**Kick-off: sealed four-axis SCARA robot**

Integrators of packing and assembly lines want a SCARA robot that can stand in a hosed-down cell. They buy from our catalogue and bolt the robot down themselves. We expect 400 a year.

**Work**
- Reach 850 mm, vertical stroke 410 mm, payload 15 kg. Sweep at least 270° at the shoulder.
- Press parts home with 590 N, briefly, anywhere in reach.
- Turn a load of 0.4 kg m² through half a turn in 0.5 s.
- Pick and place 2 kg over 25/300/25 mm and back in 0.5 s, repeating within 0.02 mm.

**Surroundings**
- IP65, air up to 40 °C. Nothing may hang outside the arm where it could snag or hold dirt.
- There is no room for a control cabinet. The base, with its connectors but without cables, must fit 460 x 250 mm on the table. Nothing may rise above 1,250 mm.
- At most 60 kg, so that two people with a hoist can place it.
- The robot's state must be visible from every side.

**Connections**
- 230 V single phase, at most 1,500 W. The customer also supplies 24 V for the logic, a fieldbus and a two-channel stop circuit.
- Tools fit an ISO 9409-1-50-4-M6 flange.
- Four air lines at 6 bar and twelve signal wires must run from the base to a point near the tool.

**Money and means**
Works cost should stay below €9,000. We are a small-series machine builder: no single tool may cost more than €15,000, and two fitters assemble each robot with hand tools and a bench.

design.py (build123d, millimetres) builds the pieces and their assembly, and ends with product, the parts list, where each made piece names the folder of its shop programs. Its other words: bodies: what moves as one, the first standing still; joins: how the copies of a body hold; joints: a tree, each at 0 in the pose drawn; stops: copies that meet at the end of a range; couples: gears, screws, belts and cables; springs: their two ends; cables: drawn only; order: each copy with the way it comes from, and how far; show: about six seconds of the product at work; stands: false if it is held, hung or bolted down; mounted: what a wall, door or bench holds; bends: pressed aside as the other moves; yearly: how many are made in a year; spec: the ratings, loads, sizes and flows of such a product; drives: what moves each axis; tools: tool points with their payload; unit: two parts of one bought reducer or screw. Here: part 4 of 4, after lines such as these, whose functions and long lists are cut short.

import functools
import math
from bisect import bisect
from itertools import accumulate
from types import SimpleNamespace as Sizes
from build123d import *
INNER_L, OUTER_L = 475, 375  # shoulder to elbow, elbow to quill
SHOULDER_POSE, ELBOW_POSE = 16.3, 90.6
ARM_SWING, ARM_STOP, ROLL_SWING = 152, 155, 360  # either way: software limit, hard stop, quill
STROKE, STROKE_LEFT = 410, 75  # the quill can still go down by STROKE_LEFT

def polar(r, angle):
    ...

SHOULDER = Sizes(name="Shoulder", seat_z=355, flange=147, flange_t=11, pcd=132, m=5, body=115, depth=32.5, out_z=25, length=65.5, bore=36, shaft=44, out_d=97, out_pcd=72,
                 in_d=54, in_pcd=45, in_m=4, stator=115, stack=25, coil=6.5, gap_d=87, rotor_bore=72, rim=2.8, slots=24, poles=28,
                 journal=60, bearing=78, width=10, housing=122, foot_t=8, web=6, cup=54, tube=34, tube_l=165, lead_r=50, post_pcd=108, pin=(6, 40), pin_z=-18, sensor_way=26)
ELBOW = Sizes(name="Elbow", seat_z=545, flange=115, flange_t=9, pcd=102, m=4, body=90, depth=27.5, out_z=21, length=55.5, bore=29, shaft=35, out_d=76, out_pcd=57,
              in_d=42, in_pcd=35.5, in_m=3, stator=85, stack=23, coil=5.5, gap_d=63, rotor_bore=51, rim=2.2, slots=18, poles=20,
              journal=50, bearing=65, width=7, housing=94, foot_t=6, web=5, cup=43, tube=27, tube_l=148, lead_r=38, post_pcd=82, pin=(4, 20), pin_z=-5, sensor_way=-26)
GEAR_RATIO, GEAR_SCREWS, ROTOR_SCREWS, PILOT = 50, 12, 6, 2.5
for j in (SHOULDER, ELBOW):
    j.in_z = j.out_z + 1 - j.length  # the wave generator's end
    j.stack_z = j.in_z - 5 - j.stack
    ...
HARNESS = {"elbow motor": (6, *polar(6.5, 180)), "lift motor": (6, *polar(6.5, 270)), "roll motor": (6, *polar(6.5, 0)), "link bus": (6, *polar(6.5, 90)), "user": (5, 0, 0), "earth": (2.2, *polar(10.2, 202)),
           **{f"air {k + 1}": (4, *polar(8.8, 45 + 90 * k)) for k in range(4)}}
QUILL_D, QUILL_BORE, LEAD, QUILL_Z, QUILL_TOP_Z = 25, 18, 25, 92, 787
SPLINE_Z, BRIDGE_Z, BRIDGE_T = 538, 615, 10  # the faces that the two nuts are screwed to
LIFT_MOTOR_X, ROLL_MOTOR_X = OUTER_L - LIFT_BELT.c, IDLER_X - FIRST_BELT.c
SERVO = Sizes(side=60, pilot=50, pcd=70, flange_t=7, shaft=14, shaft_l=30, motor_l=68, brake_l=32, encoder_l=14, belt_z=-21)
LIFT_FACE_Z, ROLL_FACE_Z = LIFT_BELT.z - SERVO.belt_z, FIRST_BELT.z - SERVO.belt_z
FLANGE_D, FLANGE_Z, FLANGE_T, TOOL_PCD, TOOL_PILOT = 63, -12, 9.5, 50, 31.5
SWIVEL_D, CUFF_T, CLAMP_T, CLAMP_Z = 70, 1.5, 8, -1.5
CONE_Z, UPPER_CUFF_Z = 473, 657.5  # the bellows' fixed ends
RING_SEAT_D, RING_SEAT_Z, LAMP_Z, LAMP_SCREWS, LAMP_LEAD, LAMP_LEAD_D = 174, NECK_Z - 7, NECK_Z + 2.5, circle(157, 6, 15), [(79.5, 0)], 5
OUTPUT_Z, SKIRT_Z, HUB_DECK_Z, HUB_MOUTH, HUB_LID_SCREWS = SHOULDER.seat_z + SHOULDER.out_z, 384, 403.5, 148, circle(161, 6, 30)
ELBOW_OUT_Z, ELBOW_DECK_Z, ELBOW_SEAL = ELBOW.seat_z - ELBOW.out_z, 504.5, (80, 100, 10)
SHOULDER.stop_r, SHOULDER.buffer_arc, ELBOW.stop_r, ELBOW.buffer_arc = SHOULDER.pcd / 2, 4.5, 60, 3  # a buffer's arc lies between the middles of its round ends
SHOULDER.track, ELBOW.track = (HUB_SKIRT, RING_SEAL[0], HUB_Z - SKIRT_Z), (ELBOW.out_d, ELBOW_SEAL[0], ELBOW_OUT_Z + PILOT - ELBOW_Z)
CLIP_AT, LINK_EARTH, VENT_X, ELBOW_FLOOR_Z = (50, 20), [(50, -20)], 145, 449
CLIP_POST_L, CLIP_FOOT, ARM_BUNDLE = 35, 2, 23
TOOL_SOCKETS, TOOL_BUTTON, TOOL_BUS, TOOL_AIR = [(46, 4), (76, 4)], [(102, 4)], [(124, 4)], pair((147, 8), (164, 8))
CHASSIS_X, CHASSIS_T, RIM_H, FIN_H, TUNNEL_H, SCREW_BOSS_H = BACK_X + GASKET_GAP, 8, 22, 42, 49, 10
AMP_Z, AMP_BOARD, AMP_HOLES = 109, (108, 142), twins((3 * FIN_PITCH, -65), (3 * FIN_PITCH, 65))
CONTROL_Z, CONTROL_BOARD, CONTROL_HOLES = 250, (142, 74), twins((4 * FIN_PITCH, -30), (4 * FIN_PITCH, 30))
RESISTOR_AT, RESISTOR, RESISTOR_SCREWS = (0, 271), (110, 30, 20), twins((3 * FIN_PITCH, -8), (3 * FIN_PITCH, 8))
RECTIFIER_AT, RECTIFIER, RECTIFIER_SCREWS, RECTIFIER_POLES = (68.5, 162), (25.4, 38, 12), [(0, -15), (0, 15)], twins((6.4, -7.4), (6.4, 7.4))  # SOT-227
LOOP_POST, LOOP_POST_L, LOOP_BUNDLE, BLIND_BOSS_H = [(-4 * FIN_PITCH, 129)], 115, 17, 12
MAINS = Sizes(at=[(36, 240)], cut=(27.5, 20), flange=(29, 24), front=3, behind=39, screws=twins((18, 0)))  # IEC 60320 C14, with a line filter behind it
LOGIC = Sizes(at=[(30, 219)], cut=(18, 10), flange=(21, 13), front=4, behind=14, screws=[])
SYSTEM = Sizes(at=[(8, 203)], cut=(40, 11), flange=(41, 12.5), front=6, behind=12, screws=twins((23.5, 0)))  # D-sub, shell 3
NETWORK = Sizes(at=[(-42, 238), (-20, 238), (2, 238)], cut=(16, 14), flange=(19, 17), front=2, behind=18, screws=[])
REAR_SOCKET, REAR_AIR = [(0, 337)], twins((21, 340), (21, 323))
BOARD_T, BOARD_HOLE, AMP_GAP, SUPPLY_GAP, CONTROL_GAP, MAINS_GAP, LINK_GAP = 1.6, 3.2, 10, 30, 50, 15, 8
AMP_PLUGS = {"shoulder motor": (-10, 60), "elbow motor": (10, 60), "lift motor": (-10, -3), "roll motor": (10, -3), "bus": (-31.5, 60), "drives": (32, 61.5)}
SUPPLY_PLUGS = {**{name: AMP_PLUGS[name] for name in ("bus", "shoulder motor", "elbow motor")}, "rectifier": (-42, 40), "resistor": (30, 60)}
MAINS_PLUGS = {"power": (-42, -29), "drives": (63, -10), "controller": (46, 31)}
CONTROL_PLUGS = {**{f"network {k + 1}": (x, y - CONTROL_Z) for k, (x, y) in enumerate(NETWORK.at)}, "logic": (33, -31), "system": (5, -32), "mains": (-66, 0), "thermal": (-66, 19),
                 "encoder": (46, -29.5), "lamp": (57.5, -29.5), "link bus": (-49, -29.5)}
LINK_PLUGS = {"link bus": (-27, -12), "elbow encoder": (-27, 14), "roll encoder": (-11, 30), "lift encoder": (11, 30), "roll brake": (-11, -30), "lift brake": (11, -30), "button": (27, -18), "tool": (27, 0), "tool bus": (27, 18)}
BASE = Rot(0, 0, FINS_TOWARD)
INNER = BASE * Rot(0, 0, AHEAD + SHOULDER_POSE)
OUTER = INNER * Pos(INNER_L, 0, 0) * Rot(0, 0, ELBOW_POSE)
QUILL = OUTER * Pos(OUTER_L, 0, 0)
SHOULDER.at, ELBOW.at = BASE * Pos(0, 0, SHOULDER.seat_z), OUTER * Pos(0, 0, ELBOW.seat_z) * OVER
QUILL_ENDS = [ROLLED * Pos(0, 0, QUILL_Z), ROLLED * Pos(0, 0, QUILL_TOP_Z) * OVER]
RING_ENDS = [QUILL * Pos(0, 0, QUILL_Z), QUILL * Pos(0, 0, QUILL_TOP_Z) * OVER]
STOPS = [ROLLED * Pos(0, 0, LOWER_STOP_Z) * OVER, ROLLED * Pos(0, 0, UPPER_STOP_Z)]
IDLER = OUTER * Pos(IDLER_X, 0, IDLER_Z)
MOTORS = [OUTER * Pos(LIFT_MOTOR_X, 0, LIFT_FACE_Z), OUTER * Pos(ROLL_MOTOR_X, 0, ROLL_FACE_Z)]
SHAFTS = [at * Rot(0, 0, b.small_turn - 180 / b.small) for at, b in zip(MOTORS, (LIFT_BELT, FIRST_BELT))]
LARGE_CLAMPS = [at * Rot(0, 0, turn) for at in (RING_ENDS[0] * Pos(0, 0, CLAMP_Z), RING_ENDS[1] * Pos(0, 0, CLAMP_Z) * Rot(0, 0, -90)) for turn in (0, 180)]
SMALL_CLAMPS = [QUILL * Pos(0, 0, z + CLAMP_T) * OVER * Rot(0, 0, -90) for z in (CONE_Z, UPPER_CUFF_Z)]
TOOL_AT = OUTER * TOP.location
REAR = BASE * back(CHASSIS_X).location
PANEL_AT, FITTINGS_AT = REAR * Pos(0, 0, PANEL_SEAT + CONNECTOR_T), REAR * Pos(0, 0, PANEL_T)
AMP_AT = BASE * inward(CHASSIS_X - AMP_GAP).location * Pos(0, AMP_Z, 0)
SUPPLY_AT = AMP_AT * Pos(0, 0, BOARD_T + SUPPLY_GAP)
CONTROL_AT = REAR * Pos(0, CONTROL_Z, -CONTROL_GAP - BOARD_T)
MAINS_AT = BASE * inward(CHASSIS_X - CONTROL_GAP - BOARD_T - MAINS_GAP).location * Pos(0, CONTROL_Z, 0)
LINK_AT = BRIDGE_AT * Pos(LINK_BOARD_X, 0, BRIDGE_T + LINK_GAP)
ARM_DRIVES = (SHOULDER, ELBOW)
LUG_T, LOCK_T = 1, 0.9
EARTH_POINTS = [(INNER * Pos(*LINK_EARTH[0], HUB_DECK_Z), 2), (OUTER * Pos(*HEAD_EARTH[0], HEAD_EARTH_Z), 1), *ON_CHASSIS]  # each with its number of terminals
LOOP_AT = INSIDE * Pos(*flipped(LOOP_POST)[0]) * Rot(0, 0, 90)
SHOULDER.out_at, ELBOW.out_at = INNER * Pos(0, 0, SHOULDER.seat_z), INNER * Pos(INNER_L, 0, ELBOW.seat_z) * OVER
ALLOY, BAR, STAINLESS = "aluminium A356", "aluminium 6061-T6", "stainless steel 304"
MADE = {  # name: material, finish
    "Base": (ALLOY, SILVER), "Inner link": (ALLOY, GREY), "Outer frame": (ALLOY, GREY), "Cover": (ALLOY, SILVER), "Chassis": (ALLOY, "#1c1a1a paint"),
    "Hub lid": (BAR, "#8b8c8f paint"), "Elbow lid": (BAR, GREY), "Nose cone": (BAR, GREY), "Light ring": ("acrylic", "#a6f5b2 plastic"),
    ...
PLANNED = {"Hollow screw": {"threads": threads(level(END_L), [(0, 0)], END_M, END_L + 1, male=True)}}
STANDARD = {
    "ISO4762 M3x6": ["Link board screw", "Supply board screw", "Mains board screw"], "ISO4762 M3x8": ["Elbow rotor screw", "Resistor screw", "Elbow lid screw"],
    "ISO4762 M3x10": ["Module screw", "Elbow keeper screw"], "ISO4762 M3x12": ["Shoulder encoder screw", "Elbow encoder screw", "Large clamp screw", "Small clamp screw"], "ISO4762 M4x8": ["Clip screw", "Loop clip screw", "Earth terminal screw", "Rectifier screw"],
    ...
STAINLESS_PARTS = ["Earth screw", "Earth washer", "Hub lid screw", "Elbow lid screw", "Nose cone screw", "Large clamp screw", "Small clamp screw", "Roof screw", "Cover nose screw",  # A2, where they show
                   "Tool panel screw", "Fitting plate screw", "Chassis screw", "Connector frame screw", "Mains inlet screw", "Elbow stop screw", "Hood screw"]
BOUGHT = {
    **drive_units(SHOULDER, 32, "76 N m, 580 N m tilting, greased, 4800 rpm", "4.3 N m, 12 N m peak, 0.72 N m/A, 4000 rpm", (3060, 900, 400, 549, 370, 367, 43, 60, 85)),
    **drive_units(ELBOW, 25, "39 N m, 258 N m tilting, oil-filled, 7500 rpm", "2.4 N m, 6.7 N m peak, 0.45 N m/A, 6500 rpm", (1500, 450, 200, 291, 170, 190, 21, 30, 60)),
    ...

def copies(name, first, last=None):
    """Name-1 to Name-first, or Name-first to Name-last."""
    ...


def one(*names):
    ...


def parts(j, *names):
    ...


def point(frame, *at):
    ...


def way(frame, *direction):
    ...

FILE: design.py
# ---------------------------------------------------------------- what moves as one
def spinning(j):
    return parts(j, "wave generator", "rotor", "rotor shaft", "bearing inner ring", "code ring") + copies(f"{j.name} rotor screw", ROTOR_SCREWS)


def earth_point(k):
    """The terminals of an earth point, its washer and its screw."""
    before = sum(count for _, count in EARTH_POINTS[:k - 1])
    return [*copies("Earth terminal", before + 1, before + EARTH_POINTS[k - 1][1]), f"Earth lock washer-{k}", f"Earth terminal screw-{k}"]


SWIVEL_RINGS = one("Bellows ring", "Top bellows ring")
BODIES = {
    "base": one("Base"),
    "shoulder rotor": spinning(SHOULDER),
    "inner link": one("Inner link", "Shoulder output ring", "Elbow output ring", "Clip post", "Harness clip", "Clip screw", "Hub lid", "Hub O-ring", "Elbow lid", "Elbow O-ring", "Vent plug", "Elbow stop")
    + parts(SHOULDER, "seal track", "output pin") + parts(ELBOW, "seal track", "output pin") + copies("Shoulder buffer", 2) + copies("Elbow stop screw", 2)
    + copies("Shoulder output screw", GEAR_SCREWS) + copies("Elbow output screw", GEAR_SCREWS) + copies("Hub lid screw", 6) + copies("Elbow lid screw", 4) + earth_point(1),
    "outer link": one("Outer frame", "Spline nut bearing", "Screw nut bearing", "Idler axle", "Idler spacer", "Idler circlip", "Idler washer", "Idler screw", "Nut bridge", "Link board", "Nose cone", "Nose cone O-ring", "Cover gasket", "Cover", "Tool panel gasket",
                      "Tool panel", "Brass cap", "Brake button", "Lift belt", "Roll belt", "First roll belt", "Lower bellows", "Upper bellows")
    + parts(ELBOW, "seal", "reducer", "motor housing", "stator", "windings", "thermistor", "bearing outer ring", "encoder", "tube plate", "cable tube", "grommet", "lead bush") + earth_point(2)
    + [copy for name, count in {"Elbow buffer": 2, "Elbow drive pin": 2, "Elbow keeper screw": 2, "Elbow encoder screw": 2, "Elbow plate post": 4, "Elbow plate screw": 2, "Cover post": 2, "Elbow flange screw": GEAR_SCREWS, "Spline nut screw": 6, "Screw nut screw": 6,
                                "Idler bearing inner ring": 2, "Servo motor": 2, "Servo brake": 2, "Servo encoder": 2, "Motor plate": 2, "Motor screw": 8, "Motor plate washer": 8, "Motor plate screw": 8,
                                "Bridge pin": 2, "Bridge screw": 6, "Link board post": 4, "Link board screw": 4, "Small clamp half": 2, "Small clamp back": 2, "Small clamp screw": 4, "Nose cone screw": 6, "Cover pin": 2, "Roof screw": 2,
                                "Cover nose screw": 2, "Cover screw seal": 4, "Tool panel screw": 6, "Tool panel screw seal": 6, "Tool socket": 3, "Socket cap": 2, "Tool air fitting": 4}.items() for copy in copies(name, count)],
    "elbow rotor": spinning(ELBOW),
    "spline nut": one("Spline nut", "Roll pulley") + copies("Roll pulley screw", 6),
    "idler": one("Idler pinion", "Idler wheel", "Belt guide") + copies("Idler bearing outer ring", 2),
    "roll motor shaft": ["Servo shaft-2", "Roll motor pulley-1", "Pulley set screw-2"],
    "screw nut": one("Screw nut", "Lift pulley") + copies("Lift pulley screw", 6),
    "lift motor shaft": one("Servo shaft", "Lift motor pulley", "Pulley set screw"),
    "quill": one("Quill", "Tool flange", "Quill cap") + copies("Drive pin", 3)
    + [copy for name in ("Quill buffer", "Stop collar", "Collar screw", "Hollow screw", "Bellows bearing inner ring", "Circlip") for copy in copies(name, 2)],
    **{f"{end} bellows ring": [SWIVEL_RINGS[k - 1], f"Bellows bearing outer ring-{k}"] + copies("Large clamp half", 2 * k - 1, 2 * k) + copies("Large clamp screw", 2 * k - 1, 2 * k)
       for k, end in ((1, "lower"), (2, "upper"))}}
# "glue" is anaerobic retaining compound; on the foam gaskets it is their own adhesive backing, on the buffers cyanoacrylate, and on the thermistors heat-conducting epoxy.
# Screws in the drives, the pulleys and the quill's ends take threadlocker; the hollow screws and the sockets take thread sealant. The vent plug comes coated, so that no liquid wets its membrane.
JOINS = [
    *([*parts(j, a, b), how] for j in ARM_DRIVES for a, b, how in (("stator", "motor housing", "glue"), ("rotor", "rotor shaft", "glue"), ("bearing inner ring", "rotor shaft", "glue"),
                                                                   ("bearing outer ring", "motor housing", "glue"), ("code ring", "rotor shaft", "glue"), ("thermistor", "windings", "glue"),
                                                                   ("cable tube", "tube plate", "glue"), ("grommet", "tube plate", "press"), ("lead bush", "tube plate", "press"), ("output pin", "output ring", "press"))),
    *([track, "Inner link-1", "glue"] for track in one("Shoulder seal track", "Elbow seal track")),
    *([*one(a, b), how] for a, b, how in (("Shoulder seal", "Light ring", "press"), ("Elbow seal", "Outer frame", "press"), ("Idler wheel", "Idler pinion", "glue"), ("Belt guide", "Idler pinion", "glue"),
                                          ("Chassis gasket", "Chassis", "glue"), ("Hood gasket", "Cable hood", "glue"), ("Cover gasket", "Outer frame", "glue"))),
    *([f"{a}-{k}", b.format(k), how] for k in (1, 2) for a, b, how in (("Idler bearing outer ring", "Idler pinion-1", "press"), ("Bridge pin", "Outer frame-1", "press"), ("Cover pin", "Outer frame-1", "press"),
                                                                       ("Stop collar", "Quill-1", "clamp"), ("Quill buffer", "Stop collar-{}", "glue"),
                                                                       ("Shoulder drive pin", "Shoulder reducer-1", "press"), ("Elbow drive pin", "Elbow reducer-1", "press"),
                                                                       ("Shoulder buffer", "Inner link-1", "glue"), ("Elbow buffer", "Outer frame-1", "glue"))),
    *([pin, "Tool flange-1", "glue"] for pin in copies("Drive pin", 3)),
    *([f"Bellows bearing {side} ring-{k}", seat, "glue"] for side, seats in (("inner", one("Tool flange", "Quill cap")), ("outer", SWIVEL_RINGS)) for k, seat in enumerate(seats, 1)),
    *([f"Small clamp {half}-{k}", boot, "clamp"] for half in ("half", "back") for k, boot in enumerate(one("Lower bellows", "Upper bellows"), 1)),
    *([half, SWIVEL_RINGS[k // 2], "clamp"] for k, half in enumerate(copies("Large clamp half", 4))),
    *([f"Air plug-{k}", f"Base air fitting-{k}", "press"] for k in range(1, 5)),  # the fitting's collet holds them
    *([socket, "Connector panel-1", "snap"] for socket in one("Logic inlet") + copies("Network socket", 3)),
    *([module, "Amplifier board-1", "solder"] for module in copies("Power module", 4))]  # they lie on the chassis in heat paste, as do the rectifier and the resistor
UPWARD, DOWNWARD, BACKWARD, FORWARD = [0, 0, 1], [0, 0, -1], way(BASE, 1, 0, 0), way(BASE, -1, 0, 0)


def hinge(name, on, moves, frame, z, swing=None, pose=0):
    return {"name": name, "type": "hinge", "on": on, "moves": moves, "at": point(frame, 0, 0, z), "axis": UPWARD, **({"range": [-swing - pose, swing - pose]} if swing else {})}


JOINTS = [
    hinge("shoulder", "base", "inner link", Pos(), OUTPUT_Z, ARM_SWING, SHOULDER_POSE), hinge("shoulder rotor", "base", "shoulder rotor", SHOULDER.at, 0),
    hinge("elbow", "inner link", "outer link", OUTER, ELBOW_OUT_Z, ARM_SWING, ELBOW_POSE), hinge("elbow rotor", "outer link", "elbow rotor", ELBOW.at, 0),
    hinge("roll", "outer link", "spline nut", QUILL, SPLINE_Z, ROLL_SWING), hinge("idler", "outer link", "idler", IDLER, 20), hinge("roll motor", "outer link", "roll motor shaft", MOTORS[1], 0),
    {"name": "lift", "type": "slide", "on": "spline nut", "moves": "quill", "at": point(QUILL, 0, 0, SPLINE_Z), "axis": UPWARD, "range": [-STROKE_LEFT, STROKE - STROKE_LEFT]},
    hinge("screw nut", "outer link", "screw nut", QUILL, BRIDGE_Z), hinge("lift motor", "outer link", "lift motor shaft", MOTORS[0], 0),
    hinge("lower swivel", "quill", "lower bellows ring", RING_ENDS[0], 4), hinge("upper swivel", "quill", "upper bellows ring", RING_ENDS[1], 4)]


# ---------------------------------------------------------------- order of assembly
def put(names, side=None, travel=40):
    return {"put": one(names) if isinstance(names, str) and names[0] != "@" else [names] if isinstance(names, str) else names, **({"from": side, "travel": travel} if side else {})}


def group(name, steps, side, travel):
    return [{"group": name, "steps": steps}, put(f"@{name}", side, travel)]


def drive_steps(j, output, motor):
    """An arm drive on the bench; output and motor are the ways that its two ends point."""
    low = j.name.lower()
    return [put(parts(j, "reducer", "output ring", "wave generator")), put(parts(j, "output pin"), output, 15), put(copies(f"{j.name} drive pin", 2), output),
            *group(f"{low} rotor set", [put(parts(j, "rotor shaft")), put(parts(j, "rotor"), output, 50)], motor, 30),
            put(copies(f"{j.name} rotor screw", ROTOR_SCREWS), motor, 80),
            *group(f"{low} stator set", [put(parts(j, "motor housing")), put(parts(j, "bearing inner ring", "bearing outer ring"), output, 100),
                                         *group(f"{low} stator", [put(parts(j, "stator", "windings")), put(parts(j, "thermistor"), motor, 10)], output, 90)], motor, 120),
            put(copies(f"{j.name} keeper screw", 2), output),
            put(parts(j, "code ring"), motor), put(parts(j, "encoder"), motor), put(copies(f"{j.name} encoder screw", 2), motor), put(copies(f"{j.name} plate post", 4), motor),
            *group(f"{low} tube set", [put(parts(j, "tube plate")), put(parts(j, "cable tube"), output), put(parts(j, "lead bush", *["grommet"] * (j is SHOULDER)), motor)], motor, 180),
            put(copies(f"{j.name} plate screw", 4 if j is SHOULDER else 2), motor)]


def wound(name):
    """An endless belt is slipped over its small pulley's flange while it is slack, and hangs there until the large pulley goes into its loop"""
    return {"put": one(name), "in_place": "wound"}


def motor_steps(k, pulley, belt_name):
    return [put([f"Servo {part}-{k}" for part in ("motor", "brake", "encoder", "shaft")]), put([f"Motor plate-{k}"], DOWNWARD), put(copies("Motor screw", 4 * k - 3, 4 * k), UPWARD, 120),
            put(pulley, DOWNWARD), put([f"Pulley set screw-{k}"], way(SHAFTS[k - 1], 0, 1, 0), 25), wound(belt_name)]


def quill_end_steps(k, hub, outward, inward):
    swivel = [put([SWIVEL_RINGS[k - 1]]), put([f"Bellows bearing {side} ring-{k}" for side in ("inner", "outer")], inward, 15)]
    return [*group(f"quill end {k}", [put(hub), *[put(copies("Drive pin", 3), inward, 25)] * (k == 1), *group(f"swivel {k}", swivel, inward, 30), put([f"Circlip-{k}"], inward, 20)], outward, 40), put([f"Hollow screw-{k}"], outward)]


def large_clamp_steps(end):
    return [put([f"Large clamp {part}-{k}"], way(LARGE_CLAMPS[k - 1], 0, 1, 0), 50) for part in ("half", "screw") for k in (2 * end - 1, 2 * end)]


def small_clamp_steps(k):
    """The back is put on from the front and slid round the cuff; the screws are tightened on the neck."""
    front = way(QUILL, 1, 0, 0)
    return [{**put([f"Small clamp back-{k}"], front, 50), "turn": {"at": point(SMALL_CLAMPS[k - 1], 0, 0, 0), "axis": UPWARD, "angle": 180}},
            put([f"Small clamp half-{k}"], front, 50), put(copies("Small clamp screw", 2 * k - 1, 2 * k), front, 50)]


OFF_TOP = way(TOOL_AT, 0, 0, 1)
ORDER = [
    put("Base"), *group("shoulder drive", drive_steps(SHOULDER, UPWARD, DOWNWARD), UPWARD, 180),
    put(copies("Shoulder flange screw", GEAR_SCREWS - 2), UPWARD, 60), put("Stop block", UPWARD), put(copies("Stop block screw", 2), UPWARD, 60),
    *group("light", [put("Light ring"), put("Light ring O-ring", DOWNWARD, 15)], UPWARD, 40), put("Lamp board", UPWARD), put(copies("Lamp screw", 6), UPWARD), put("Shoulder seal", UPWARD),
    *group("inner link", [put("Inner link"), put("Shoulder seal track", DOWNWARD), put(copies("Shoulder buffer", 2), DOWNWARD), put(one("Elbow seal track", "Elbow stop"), UPWARD),
                          put(copies("Elbow stop screw", 2), UPWARD)], UPWARD, 40),
    put(copies("Shoulder output screw", GEAR_SCREWS), UPWARD, 140), put("Vent plug", DOWNWARD),
    put("Clip post", UPWARD, 120), put("Harness clip", UPWARD, 80), put("Clip screw", UPWARD, 80), *(put([copy], UPWARD, 120) for copy in earth_point(1)),
    *group("outer link", [
        put("Outer frame"), put("Elbow seal", DOWNWARD), put(copies("Elbow buffer", 2), DOWNWARD), put(copies("Bridge pin", 2) + copies("Cover pin", 2), UPWARD),
        *group("elbow drive", drive_steps(ELBOW, DOWNWARD, UPWARD), UPWARD, 90), put(copies("Elbow flange screw", GEAR_SCREWS), UPWARD, 140), put(copies("Cover post", 2), UPWARD)], UPWARD, 40),
    put(copies("Elbow output screw", GEAR_SCREWS), DOWNWARD, 110),
    put(one("Spline nut bearing", "Spline nut"), UPWARD, 110), put(copies("Spline nut screw", 6), UPWARD, 60),
    *group("idler", [put("Idler pinion"), put("Idler wheel", DOWNWARD), put("Belt guide", UPWARD), put([f"Idler bearing {side} ring-1" for side in ("inner", "outer")], DOWNWARD),
                     put("Idler spacer", UPWARD), put([f"Idler bearing {side} ring-2" for side in ("inner", "outer")], UPWARD), put("Idler axle", DOWNWARD, 110), put("Idler circlip", UPWARD, 60)], UPWARD, 100),
    put("Idler washer", UPWARD), put("Idler screw", UPWARD, 115),
    # The belts go on from the lowest to the highest, each while nothing closes its loop from above.
    *group("roll motor", motor_steps(2, "Roll motor pulley", "First roll belt"), UPWARD, 130), put(copies("Motor plate washer", 5, 8), UPWARD, 60), put(copies("Motor plate screw", 5, 8), UPWARD, 70),
    wound("Roll belt"), put("Roll pulley", UPWARD, 80), put(copies("Roll pulley screw", 6), UPWARD, 60),
    *group("lift motor", motor_steps(1, "Lift motor pulley", "Lift belt"), UPWARD, 110),
    *group("bridge", [put("Nut bridge"), put(one("Screw nut bearing", "Screw nut"), DOWNWARD, 60), put(copies("Screw nut screw", 6), DOWNWARD), put("Lift pulley", DOWNWARD),
                      put(copies("Lift pulley screw", 6), DOWNWARD)], UPWARD, 60),
    put(copies("Bridge screw", 6), UPWARD), put(copies("Motor plate washer", 4), UPWARD), put(copies("Motor plate screw", 4), UPWARD), put(copies("Link board post", 4), UPWARD), put("Link board", UPWARD), put(copies("Link board screw", 4), UPWARD),
    *(put([copy], UPWARD) for copy in earth_point(2)), put("Elbow grommet", UPWARD, 20), put("Quill", UPWARD, 580), put("Cover gasket", UPWARD, 230), put("Cover", UPWARD, 230),
    put(copies("Cover screw seal", 4), UPWARD), put(copies("Roof screw", 2) + copies("Cover nose screw", 2), UPWARD), put("Tool panel gasket", OFF_TOP),
    *group("tool panel", [put("Tool panel"), put(copies("Tool socket", 3) + one("Brake button") + copies("Tool air fitting", 4), OFF_TOP), put(copies("Socket cap", 2) + one("Brass cap"), OFF_TOP)], OFF_TOP, 40),
    put(copies("Tool panel screw seal", 6), OFF_TOP), put(copies("Tool panel screw", 6), OFF_TOP),
    *group("nose cone", [put("Nose cone"), put("Nose cone O-ring", UPWARD, 15)], DOWNWARD, 440), put(copies("Nose cone screw", 6), DOWNWARD),
    *(step for k, side in ((1, DOWNWARD), (2, UPWARD)) for step in (put([f"Quill buffer-{k}"], side, 80), put([f"Stop collar-{k}"], side, 80), put([f"Collar screw-{k}"], way(STOPS[k - 1], 0, 1, 0)))),
    put("Lower bellows", DOWNWARD, 400), *small_clamp_steps(1), put("Upper bellows", UPWARD, 140), *small_clamp_steps(2),
    *quill_end_steps(1, "Tool flange", DOWNWARD, UPWARD), *quill_end_steps(2, "Quill cap", UPWARD, DOWNWARD),
    *large_clamp_steps(1), *large_clamp_steps(2),
    *group("hub lid", [put("Hub lid"), put("Hub O-ring", DOWNWARD, 15)], UPWARD, 30), put(copies("Hub lid screw", 6), UPWARD),
    *group("elbow lid", [put("Elbow lid"), put("Elbow O-ring", UPWARD, 15)], DOWNWARD, 30), put(copies("Elbow lid screw", 4), DOWNWARD),
    put("Fitting gasket", BACKWARD),
    *group("fitting plate", [put("Fitting plate"), put(one("User socket") + copies("Base air fitting", 4), BACKWARD), put(one("User socket cap") + copies("Air plug", 4), BACKWARD)], BACKWARD, 40),
    put(copies("Fitting plate screw", 4), BACKWARD),
    *group("chassis", [
        put("Chassis"), put("Chassis gasket", FORWARD), put("Handle", BACKWARD, 50), put(copies("Handle screw seal", 2), FORWARD), put(copies("Handle screw", 2), FORWARD),
        *group("connector panel", [put("Connector panel"), put(one("Mains inlet", "Logic inlet", "System socket") + copies("Network socket", 3), BACKWARD, 60),
                                   put(copies("Mains inlet screw", 2) + copies("Jack post", 2), BACKWARD)], BACKWARD, 100),
        put(copies("Connector panel screw", 4), BACKWARD, 60), put("Connector gasket", BACKWARD), put("Connector frame", BACKWARD), put(copies("Connector frame screw", 4), BACKWARD),
        put(one("Braking resistor", "Rectifier"), FORWARD), put(copies("Resistor screw", 4) + copies("Rectifier screw", 2), FORWARD), *(put([copy], FORWARD) for k in (3, 4, 5) for copy in earth_point(k)),
        put(copies("Amplifier post", 4) + copies("Controller post", 4) + one("Loop post"), FORWARD),
        *group("amplifier", [put("Amplifier board"), put(copies("Power module", 4), BACKWARD)], FORWARD, 40), put(copies("Module screw", 8) + copies("Supply post", 4), FORWARD),
        put(one("Supply board", "Controller board"), FORWARD), put(copies("Supply board screw", 4) + copies("Mains post", 4), FORWARD),
        put(one("Mains board", "Loop clip"), FORWARD), put(copies("Mains board screw", 4) + one("Loop clip screw"), FORWARD)], BACKWARD, 150),
    put(copies("Chassis screw", 6), BACKWARD, 60), put("Earth washer", BACKWARD), put("Earth screw", BACKWARD),
    *group("cable hood", [put("Cable hood"), put("Hood gasket", FORWARD), put(copies("Cable gland", 6), BACKWARD)], BACKWARD, 50), put(copies("Hood screw", 4), BACKWARD)]


# ---------------------------------------------------------------- cables
# The contacts of the harness are latched into their housings after it is threaded. Each cable is drawn into its socket without its plug
BEND = 3.3  # radius, in diameters
BUNDLE_Z, LOOP_Z, AIR_LOOP_Z, LEAD_LOOP_Z = HUB_DECK_Z + CLIP_POST_L + CLIP_FOOT + ARM_BUNDLE / 2, 72, 44, 120  # every cable that leaves the chassis hangs in a loop, so that the chassis comes out with its plugs in
LOOM_Z, LOOP_PLACE, AIR_DROP = 200, tuple((BASE.inverse() * LOOP_AT * Pos(0, -CLIP_AT[1], LOOP_POST_L + CLIP_FOOT + LOOP_BUNDLE / 2)).position)[:2], (56, 66)
POLE, WIDE_POLE, WIRE_D = 5.08, 7.62, 2.2


def cable(d, finish, *legs):
    """A cable along legs (body, frame, corners), with every corner rounded."""
    corners = [(body, (frame * Pos(*p)).position) for body, frame, points in legs for p in points]
    ways = [(b[1] - a[1]).normalized() for a, b in zip(corners, corners[1:])]
    through = []
    for (body, at), before, after in zip(corners, ways[:1] + ways, ways + ways[-1:]):
        run = BEND * d * math.tan(math.radians(before.get_angle(after)) / 2)
        for spot, heading in ((at - before * run, before), (at + after * run, after)) if run > 0.5 else ((at, after),):
            through.append([body, [round(v, 2) for v in spot], [round(v, 3) for v in heading]])
    return {"d": d, "finish": finish, "through": through}


def wire(colour, *legs):
    return cable(WIRE_D, f"{colour} plastic", *legs)


def in_base(*points):
    return "base", BASE, points


def in_arm(*points):
    return "inner link", INNER, points


def in_head(*points):
    return "outer link", OUTER, points


def backward(leg):
    body, frame, points = leg
    return body, frame, points[::-1]


def on_board(frame, at, *offsets):
    """The way from a plug: each offset is along the board's x, y and z."""
    return "outer link" if frame is LINK_AT else "base", frame, [(at[0] + x, at[1] + y, BOARD_T + z) for x, y, z in offsets]


def to_link_board(plug, rise, aside=0):
    return on_board(LINK_AT, LINK_PLUGS[plug], (0, aside, rise), (0, aside, 8))


def to_panel(at, depth, before):
    """Into a fitting of the tool panel from below."""
    return "outer link", TOOL_AT, [(*at, -depth - before), (*at, -depth)]


def to_lug(k, layer, angle, rise=24):
    """Down beside the screw of an earth point, into one of its terminals."""
    return ("inner link", "outer link", "base")[min(k, 3) - 1], EARTH_POINTS[k - 1][0], [(*polar(9.5, angle), rise), (*polar(9.5, angle), 7), (*polar(4.8, angle), (layer + 1) * LUG_T)]


def loop(name, place, low, top, tight=1):
    """Down at a place beside the shoulder's axis, across to it and up its tube; the lines lie in one another's bends."""
    _, a, b = HARNESS[name]
    toward = Vector(place).normalized()
    inside = Vector(-a, -b).dot(toward)
    x, y, _ = Vector(place) + (Vector(-a, -b) - toward * 2 * inside) * tight
    return (in_base((x, y, top), (x, y, low + inside), (-a, -b, low + inside), (-a, -b, SHOULDER.seat_z + SHOULDER.plate_z - 9)), in_arm((a, b, HUB_DECK_Z + 8)))


def through_clip(name, top=LOOM_Z):
    return loop(name, LOOP_PLACE, LOOP_Z, top, 0.72)


def up_elbow(name, high):
    _, a, b = HARNESS[name]
    return (in_arm((INNER_L - 90, b, BUNDLE_Z + 10 - a), (INNER_L + a, b, BUNDLE_Z + 10 - a), (INNER_L + a, b, ELBOW_DECK_Z - 6)),
            in_head((b, -a, ELBOW.seat_z - ELBOW.plate_z + 9), (b, -a, high)))


def harness(name, finish, start, high, *end):
    """Up the shoulder's tube, along the inner link and up the elbow's tube. Drawn straight, it is laid untwisted at the middle of each range"""
    d, a, b = HARNESS[name]
    return cable(d, finish, *start, in_arm((a, b, BUNDLE_Z - a), (CLIP_AT[0] + 20, b, BUNDLE_Z - a)), *up_elbow(name, high), *end)


def motor_lead(plug, reach):
    """Up, and over the supply board; the lower plugs' cables pass over the upper plugs."""
    x, y = AMP_PLUGS[plug]
    turn, aside = LOOM_Z - AMP_Z - y, x * 0.7 * (y < 0)
    return on_board(AMP_AT, (x, y), (0, 10, 5), *([(0, turn, 5)] if y > 0 else [(0, 22, 5), (x / 2, 44, 18), (aside, turn, 18)]), (aside, turn, reach))


def motor_earth(plug, k, layer, *via):
    """The earth core of a motor's cable, with its screen, from the plug to the chassis."""
    return wire("green", on_board(AMP_AT, AMP_PLUGS[plug], (1.5, 13, 8)), in_base(*via), to_lug(k, layer, 180 * layer, CHASSIS_X - via[-1][0]))


def control_lead(plug, z, aside=0):
    """Down from the controller board's lower edge."""
    at = CONTROL_PLUGS[plug]
    return on_board(CONTROL_AT, at, (aside, -6, 2.5), (aside, z - CONTROL_Z - at[1], 2.5))


def socket_lead(d, finish, s, at, plug):
    return cable(d, finish, ("base", PANEL_AT, [(*at, -s.behind), (*at, -s.behind - 7)]), on_board(CONTROL_AT, CONTROL_PLUGS[plug], (0, 0, 15), (0, 0, 10)))


def from_inlet(pin, up):
    x, y = MAINS.at[0]
    return "base", PANEL_AT, [(x + pin, y + up, -MAINS.behind), (x + pin, y + up, -MAINS.behind - 8)]


def to_mains_board(pole, rise):
    return on_board(MAINS_AT, MAINS_PLUGS["power"], ((pole - 2.5) * WIDE_POLE, 0, rise), ((pole - 2.5) * WIDE_POLE, 0, 14))


def to_rectifier(pole, rise):
    x, y = RECTIFIER_POLES[pole]
    return "base", REAR * Pos(*RECTIFIER_AT), [(x, y, -RECTIFIER[2] - 3 - rise), (x, y, -RECTIFIER[2] - 3)]


def upward(frame, at, pole, z):
    """Out of a power plug that opens upward."""
    return on_board(frame, at, (pole * POLE, 5, 5), (pole * POLE, z - AMP_Z - at[1], 5))


# Supply rails and what they feed:
#   mains, 200 to 240 V, built for 10 A, and held to 1,411 W by the controller's cap on the drives: inlet with its filter; on the mains board a fuse and a contactor in each pole, and a charging resistor that a third relay bridges;
#      then the rectifier on the chassis.
#   earth: from the inlet to the chassis, by its pads to the base, and by two wires on to bare bosses of the inner link and the outer frame, so that no bearing carries it.
#      Each motor's cable has an earth core and a screen, from the chassis to that motor's frame.
#   bus, 325 V, capped by the controller at 1,400 W for all drives, and laid out for 6 A and 20 A peak from the supply board's capacitors: the four power modules (each trips at 18 A), and the chopper, which holds it below 389 V with the braking resistor (4.6 kW).
#   logic, 24 V, 3 A, from its own inlet: controller board, stop relays, lamp (80 mA), and through the link bus the link board and the tool (fused, 0.5 A); 5 V and 3.3 V are made on the boards.
#   SAFE_A, 24 V, 0.7 A, behind the first stop relay: one pole's contactor, the return of the gates' converter, and through a fuse and a diode both brakes.
#   SAFE_B, 24 V, 0.1 A, behind the second: the other pole's contactor, and the converter for the modules' gates (15 V). Either by itself stops the drives; neither leaves the chassis, and the processor reads both.
#   15 V, 0.13 A, from the mains board: the amplifiers' processors, which talk to the controller through an isolator.
#   shoulder motor (8.6 A peak): first module, its own cable. Elbow (6.2 A), lift and roll motors (8 A each): the other modules, three cables of the harness.
#      The shoulder's and the elbow's plugs have twin entries: a short cable from each leads to the supply board's dynamic brake.
#   shoulder encoder (5 V): controller board. Elbow, lift and roll encoders (5 V): link board, which talks to the controller over the link bus. The tool's bus has a pair of its own in that cable.
#   temperatures: each arm motor's thermistor has a lead to its encoder's plug; the servo motors' encoders report their own; each module has a thermistor on the amplifier board. Any of them stops the robot.
#   lift and roll brakes (24 V, 0.3 A each): a driven transistor each on the link board, which also reads their feed; fed from SAFE_A or through the release button.
#   stop button, key, gate and enabling switch: outside the robot; their two channels come in at the system socket, and each works one stop relay. The resistor's thermal switch drops both.
#      After 0.5 s for a controlled stop, or at once if the 24 V fails, both channels fall: no mains, no gates, brakes on, the bus emptied, and the arm's motors shorted through their resistors.
# All four encoders keep their count without power. Their zeros are taught with the tool flange pinned to a fixture on the base's dowel holes, and taught again after a belt or a motor is changed.
# The harness is torsion cable for 360 degrees a metre, in a slippery braided sleeve. Gripped only at the loop clip, the harness clip and the elbow's grommet, it twists over 540 mm at the shoulder and 600 mm at the elbow.
# The lines to the tool panel have 100 mm to spare, which lie on the bridge's deck. They are drawn up through the window and plugged into the panel's back; to lift the cover, the panel is unplugged first.
# Four air tubes, 4 x 2.5, run unbroken from the fittings on the base to those on the head; their valves are the user's.
MOTOR_CABLE, SIGNAL_CABLE, AIR_TUBE = "orange rubber", "black rubber", "blue plastic"
(LIFT_X, LIFT_Z), (ROLL_X, ROLL_Z) = (LIFT_MOTOR_X, LIFT_FACE_Z), (ROLL_MOTOR_X, ROLL_FACE_Z)
POWER_Z, BRAKE_Z, ENCODER_Z = SERVO.motor_l - 14, SERVO.motor_l + 10, SERVO.motor_l + SERVO.brake_l + 6  # the servo motors' sockets
READER_Z = SHOULDER.seat_z + SHOULDER.end_z - 4.5, ELBOW.seat_z - ELBOW.end_z + 4.5
RESISTOR_END, RESISTOR_Z = 11 - RESISTOR[0] / 2, RESISTOR_AT[1]
CABLES = [
    # on the chassis
    wire("brown", from_inlet(7, -2), in_base((148.8, 77, 238), (89, 77, 238)), to_mains_board(1, 30)),
    wire("blue", from_inlet(-7, -2), in_base((148.8, 52, 230), (148.8, 80, 230), (84, 80, 230)), to_mains_board(2, 35)),
    wire("green", from_inlet(0, 2), in_base((148.8, 20, 250), (160, -55.7, 250)), to_lug(3, 0, 0, 20)),
    wire("blue", backward(to_mains_board(3, 30)), in_base((88.6, 74.9, 206), (150, 74.9, 206)), to_rectifier(2, 16)),
    wire("brown", backward(to_mains_board(4, 35)), in_base((83.6, 62.1, 203), (150, 62.1, 203)), to_rectifier(3, 16)),
    wire("red", backward(to_rectifier(0, 10)), on_board(SUPPLY_AT, SUPPLY_PLUGS["rectifier"], (-33, WIDE_POLE / 2, 5), (-5, WIDE_POLE / 2, 5))),
    wire("black", backward(to_rectifier(1, 8)), in_base((152, 75, 145.2)), on_board(SUPPLY_AT, SUPPLY_PLUGS["rectifier"], (-33, -WIDE_POLE / 2, 5), (-5, -WIDE_POLE / 2, 5))),
    *(wire(colour, upward(AMP_AT, AMP_PLUGS["bus"], pole, LOOM_Z - 2), backward(upward(SUPPLY_AT, SUPPLY_PLUGS["bus"], pole, LOOM_Z - 2))) for colour, pole in (("red", 1.5), ("black", -0.5), ("orange", -1.5))),
    *(wire("white", upward(SUPPLY_AT, SUPPLY_PLUGS["resistor"], pole, LOOM_Z + 5), in_base((x, -58, LOOM_Z + 5), (x, -58, RESISTOR_Z), (x, RESISTOR_END, RESISTOR_Z))) for pole, x in ((0.5, 174), (-0.5, 178))),
    cable(2, SIGNAL_CABLE, in_base((170, RESISTOR_END, RESISTOR_Z)), on_board(CONTROL_AT, CONTROL_PLUGS["thermal"], (0, 0, 33), (0, 0, 8))),
    cable(3, SIGNAL_CABLE, on_board(AMP_AT, AMP_PLUGS["drives"], (0, 9, 3), (0, 20, 3)), in_base((150, -40, 190.5), (97, -40, 190.5)), on_board(MAINS_AT, MAINS_PLUGS["drives"], (0, 0, 22), (0, 0, 10))),
    *(cable(4, MOTOR_CABLE, upward(AMP_AT, AMP_PLUGS[plug], pole, LOOM_Z - 10), backward(upward(SUPPLY_AT, SUPPLY_PLUGS[plug], pole, LOOM_Z - 10))) for plug, pole in (("shoulder motor", 1), ("elbow motor", -1))),
    cable(3.5, SIGNAL_CABLE, on_board(CONTROL_AT, CONTROL_PLUGS["mains"], (0, 0, 8), (0, 0, 20)), in_base((156.8, -78, 272), (98, -78, 272)), on_board(MAINS_AT, MAINS_PLUGS["controller"], (0, 0, 21), (0, 0, 8))),
    socket_lead(2, "red plastic", LOGIC, LOGIC.at[0], "logic"), socket_lead(1, "grey plastic", SYSTEM, SYSTEM.at[0], "system"),
    *(socket_lead(4, "grey rubber", NETWORK, at, f"network {k + 1}") for k, at in enumerate(NETWORK.at)),

    motor_earth("shoulder motor", 4, 0, (163, -6, 184), (163, -55.7, 184), (163, -55.7, 170)), motor_earth("elbow motor", 4, 1, (160, -30, 181), (156, -66, 181)),
    motor_earth("lift motor", 5, 0, (152, 0, 126), (152, -30, 145)), motor_earth("roll motor", 5, 1, (156, -28, 131), (156, -56, 137), (156, -66, 137)),
    # in the base
    cable(6, MOTOR_CABLE, motor_lead("shoulder motor", 95), in_base((80, 10, LEAD_LOOP_Z - 15), (0, SHOULDER.lead_r, LEAD_LOOP_Z - 15), (0, SHOULDER.lead_r, SHOULDER.seat_z + SHOULDER.stack_z - SHOULDER.coil))),
    cable(4, SIGNAL_CABLE, control_lead("encoder", 196), in_base((72, 46, 196), (72, 46, LEAD_LOOP_Z), (46, 30, LEAD_LOOP_Z), (46, 30, 210), (76, 0, 228), (76, 0, READER_Z[0]), (SHOULDER.code_d / 2 + 11, 0, READER_Z[0]))),
    cable(2, SIGNAL_CABLE, control_lead("encoder", 196, 4), in_base((72, 50, 196), (72, 50, LEAD_LOOP_Z), (44, 34, LEAD_LOOP_Z), (44, 34, 212), (72, 12, 232), (72, 12, READER_Z[0] - 4)),
          ("base", SHOULDER.at, [(*SHOULDER.sensor[0], SHOULDER.end_z - 8.5), (*SHOULDER.sensor[0], SHOULDER.sensor_z)])),
    cable(3, SIGNAL_CABLE, control_lead("lamp", 196), in_base((82, 57.5, 196), (82, 57.5, LEAD_LOOP_Z), (76, 32, LEAD_LOOP_Z), (76, 32, 225), (*LAMP_LEAD[0], 300), (*LAMP_LEAD[0], LAMP_Z))),
    # the harness
    wire("green", backward(to_lug(3, 1, 180, 60)), *through_clip("earth", 175), in_arm((*HARNESS["earth"][1:], 429), (-4, -34, 429)), to_lug(1, 0, 225, 25)),
    wire("green", backward(to_lug(1, 1, 45, 20)), in_arm((80, -16, 433), (110, -16, 455)), *up_elbow("earth", 692), in_head((-20, -2, 692), (-20, -22, 692), (-24, -48, 684)), to_lug(2, 0, 0, 90)),
    harness("elbow motor", MOTOR_CABLE, [motor_lead("elbow motor", 98), *through_clip("elbow motor", LOOM_Z - 10)], 736, in_head((0, -ELBOW.lead_r, 736), (0, -ELBOW.lead_r, ELBOW.seat_z - ELBOW.stack_z + ELBOW.coil))),
    harness("lift motor", MOTOR_CABLE, [motor_lead("lift motor", 120), *through_clip("lift motor")], 716, in_head((88, -35, 706), (122, -35, LIFT_Z + POWER_Z), (LIFT_X - 8, -35, LIFT_Z + POWER_Z))),
    harness("roll motor", MOTOR_CABLE, [motor_lead("roll motor", 80), *through_clip("roll motor", LOOM_Z + 12)], 686, in_head((62, -36, 686), (62, -36, ROLL_Z + POWER_Z), (ROLL_X - 8, -36, ROLL_Z + POWER_Z))),
    harness("link bus", SIGNAL_CABLE, [control_lead("link bus", 193), in_base((108, -49, 193), (72, -70, 188)), *through_clip("link bus", 166)], 697, in_head((60, -18, 697), (100, -46, 668), (205, -46, 664)), to_link_board("link bus", 29)),
    harness("user", "grey rubber", [("base", FITTINGS_AT, [(*REAR_SOCKET[0], -10), (*REAR_SOCKET[0], -60)]), *loop("user", AIR_DROP, AIR_LOOP_Z, 314)], 704,
            in_head((50, 6, 704), (56, 6, 756), (112, 8, 756), (112, 43, 684), (205, 43, 680)), to_panel(TOOL_SOCKETS[1], 10, 26)),
    *(harness(f"air {k + 1}", AIR_TUBE, [("base", FITTINGS_AT, [(y, z, -14), (y, z, -50)]), *loop(f"air {k + 1}", AIR_DROP, AIR_LOOP_Z, z - 38 - y / 4)], 684 + 3 * k,
              in_head((52, 13 + 5 * k, 686 + 2 * k), (58, 13 + 5 * k, 742), (101 - 4 * k, 13 + 5 * k, 742), (105 - 4 * k, 46 - 5 * (k % 2), 666 - 5 * (k // 2)), (200, 46 - 5 * (k % 2), 666 - 5 * (k // 2))), to_panel(at, 14, 20))
      for k, ((y, z), at) in enumerate(zip(REAR_AIR, TOOL_AIR))),
    # in the head
    cable(3, SIGNAL_CABLE, in_head((38, 13, READER_Z[1]), (38, 56, READER_Z[1]), (196, 56, READER_Z[1]), (230, 30, 656)), to_link_board("elbow encoder", 21)),
    cable(2, SIGNAL_CABLE, ("outer link", ELBOW.at, [(*ELBOW.sensor[0], ELBOW.sensor_z), (*ELBOW.sensor[0], ELBOW.end_z - 8.5)]),
          in_head((40, 56, READER_Z[1] + 4), (196, 56, READER_Z[1] + 4), (230, 34, 660)), to_link_board("elbow encoder", 25, 4)),
    cable(3, SIGNAL_CABLE, in_head((ROLL_X + 6, 28, ROLL_Z + ENCODER_Z), (110, 28, ROLL_Z + ENCODER_Z), (122, 36, 674), (205, 36, 674)), to_link_board("roll encoder", 24)),
    cable(3, SIGNAL_CABLE, in_head((LIFT_X + 6, 28, LIFT_Z + ENCODER_Z), (190, 28, LIFT_Z + ENCODER_Z), (250, 30, 684)), to_link_board("lift encoder", 32)),
    cable(3, SIGNAL_CABLE, in_head((ROLL_X + 5, 33, ROLL_Z + BRAKE_Z), (200, 35, ROLL_Z + BRAKE_Z), (228, 0, 652)), to_link_board("roll brake", 19)),
    cable(3, SIGNAL_CABLE, in_head((LIFT_X + 5, 33, LIFT_Z + BRAKE_Z), (196, 33, LIFT_Z + BRAKE_Z), (236, -24, 674)), to_link_board("lift brake", 28)),
    *(cable(3, SIGNAL_CABLE, backward(to_panel(at, depth, 11)), in_head(*via), to_link_board(plug, 22)) for at, depth, via, plug in (
        (TOOL_SOCKETS[0], 10, [(194, -12, 722), (194, -14, 658), (280, 0, 656)], "tool"), (TOOL_BUTTON[0], 18, [(200, -20, 700), (200, -22, 662)], "button"), (TOOL_BUS[0], 10, [(202, 14, 690), (202, 18, 660)], "tool bus")))]


def pose(shoulder, elbow, lift, roll, seconds):
    """A step of the show."""
    return {"move": {"shoulder": shoulder, "elbow": elbow, "lift": lift, "roll": roll, "lower swivel": -roll, "upper swivel": -roll}, "seconds": seconds}


product = {
    "name": "SCARA robot, 850 mm reach, 15 kg, sealed",
    "yearly": 400,
    "pieces": {**{name: {"folder": name.lower().replace(" ", "_"), "material": material, "finish": finish, **PLANNED.get(name, {})} for name, (material, finish) in MADE.items()},
               **{name: {"bought": size, **({"material": STAINLESS, "finish": "stainless steel"} if name in STAINLESS_PARTS else {})} for size, names in STANDARD.items() for name in names}, **BOUGHT},
    "bodies": BODIES,
    "joins": JOINS,
    "joints": JOINTS,
    "stops": [{"joint": "lift", "at": STROKE - STROKE_LEFT, "between": ["Quill buffer-1", "Spline nut-1"]}, {"joint": "lift", "at": -STROKE_LEFT, "between": ["Quill buffer-2", "Screw nut-1"]}],
    "couples": [
        {"follows": "shoulder rotor", "drive": "shoulder", "ratio": -GEAR_RATIO, "between": ["Shoulder wave generator-1", "Shoulder output ring-1"], "unit": True},
        {"follows": "elbow rotor", "drive": "elbow", "ratio": GEAR_RATIO, "between": ["Elbow wave generator-1", "Elbow output ring-1"], "unit": True},
        {"follows": "idler", "drive": "roll", "between": ["Idler pinion-1", "Roll pulley-1"], "belt": "Roll belt-1"},
        {"follows": "roll motor", "drive": "idler", "between": ["Roll motor pulley-1", "Idler wheel-1"], "belt": "First roll belt-1"},
        # the screw nut also turns one to one with the roll, or the quill would climb 25 mm a turn
        {"follows": "screw nut", "drive": "lift", "ratio": -360 / LEAD, "between": ["Screw nut-1", "Quill-1"], "unit": True},
        {"follows": "lift motor", "drive": "screw nut", "between": ["Lift motor pulley-1", "Lift pulley-1"], "belt": "Lift belt-1"}],
    # the bellows stretch and fold between these points, but are too limp to push or pull
    "springs": [{"copy": "Lower bellows-1", "from": ["outer link", point(QUILL, 0, 0, CONE_Z + CLAMP_T)], "to": ["lower bellows ring", point(RING_ENDS[0], 0, 0, CLAMP_Z)]},
                {"copy": "Upper bellows-1", "from": ["outer link", point(QUILL, 0, 0, UPPER_CUFF_Z)], "to": ["upper bellows ring", point(RING_ENDS[1], 0, 0, CLAMP_Z)]}],
    "bends": [["Lower bellows-1", "Tool flange-1"]],  # the rising flange folds the bellows by way of its ring and clamp, and doesn't touch the pleats
    # Each top speed and peak holds by itself. The controller plans a move by load and pose, within 1,400 W for all four drives and the reducers' torque and tilting ratings: with 15 kg and a square elbow the shoulder keeps to 275 degrees a second.
    "drives": [  # the reducers limit the arm's torques, the roll belt the quill's, and the controller the lift's peak
        {"joint": "shoulder", "by": ["Shoulder stator-1", "Shoulder rotor-1"], "rated": 76, "peak": 216, "speed": 450},
        {"joint": "elbow", "by": ["Elbow stator-1", "Elbow rotor-1"], "rated": 39, "peak": 98, "speed": 720},
        {"joint": "lift", "by": ["Servo motor-1", "Servo shaft-1"], "rated": 390, "peak": 590, "speed": 1580, "brake": True, "with": "roll"},
        {"joint": "roll", "by": ["Servo motor-2", "Servo shaft-2"], "rated": 12, "peak": 30, "speed": 2400, "brake": True}],
    "tools": [{"on": "Tool flange-1", "at": point(QUILL_ENDS[0], 0, 0, FLANGE_Z), "payload_kg": 15}],
    "cables": CABLES,
    "order": ORDER,
    "show": [{"light": True, "seconds": 0.2}, pose(0, 0, -50, 0, 0.5), pose(0, 0, 300, 0, 0.8), pose(-100, -150, 300, 180, 1.4), pose(-100, -150, -50, 180, 0.8), pose(-100, -150, 300, 180, 0.8),
             pose(55, -20, 300, -180, 1.4), pose(0, 0, 0, 0, 1)],
    "stands": False,
    "mounted": ["Base-1"],  # the bolts that hold it to the bench are the installer's
    # the controller's power cap keeps it within these watts; it is IP65 only with the cable hood on the connector frame; it works behind a fence
    "spec": {"grams": 52540, "volts": 230, "watts": 1500, "ip": 65, "mates": [["Tool flange-1", "PCD 50"]], "loads": [{"on": "Tool flange-1", "newtons": 590, "way": UPWARD}],
             "flows": [{"of": "air", "bar": 6, "in": point(FITTINGS_AT, *start, -2), "out": point(TOOL_AT, *end, 5), "bore": 2.5} for start, end in zip(REAR_AIR, TOOL_AIR)]},  # each line's plug gives way to the user's tube
}
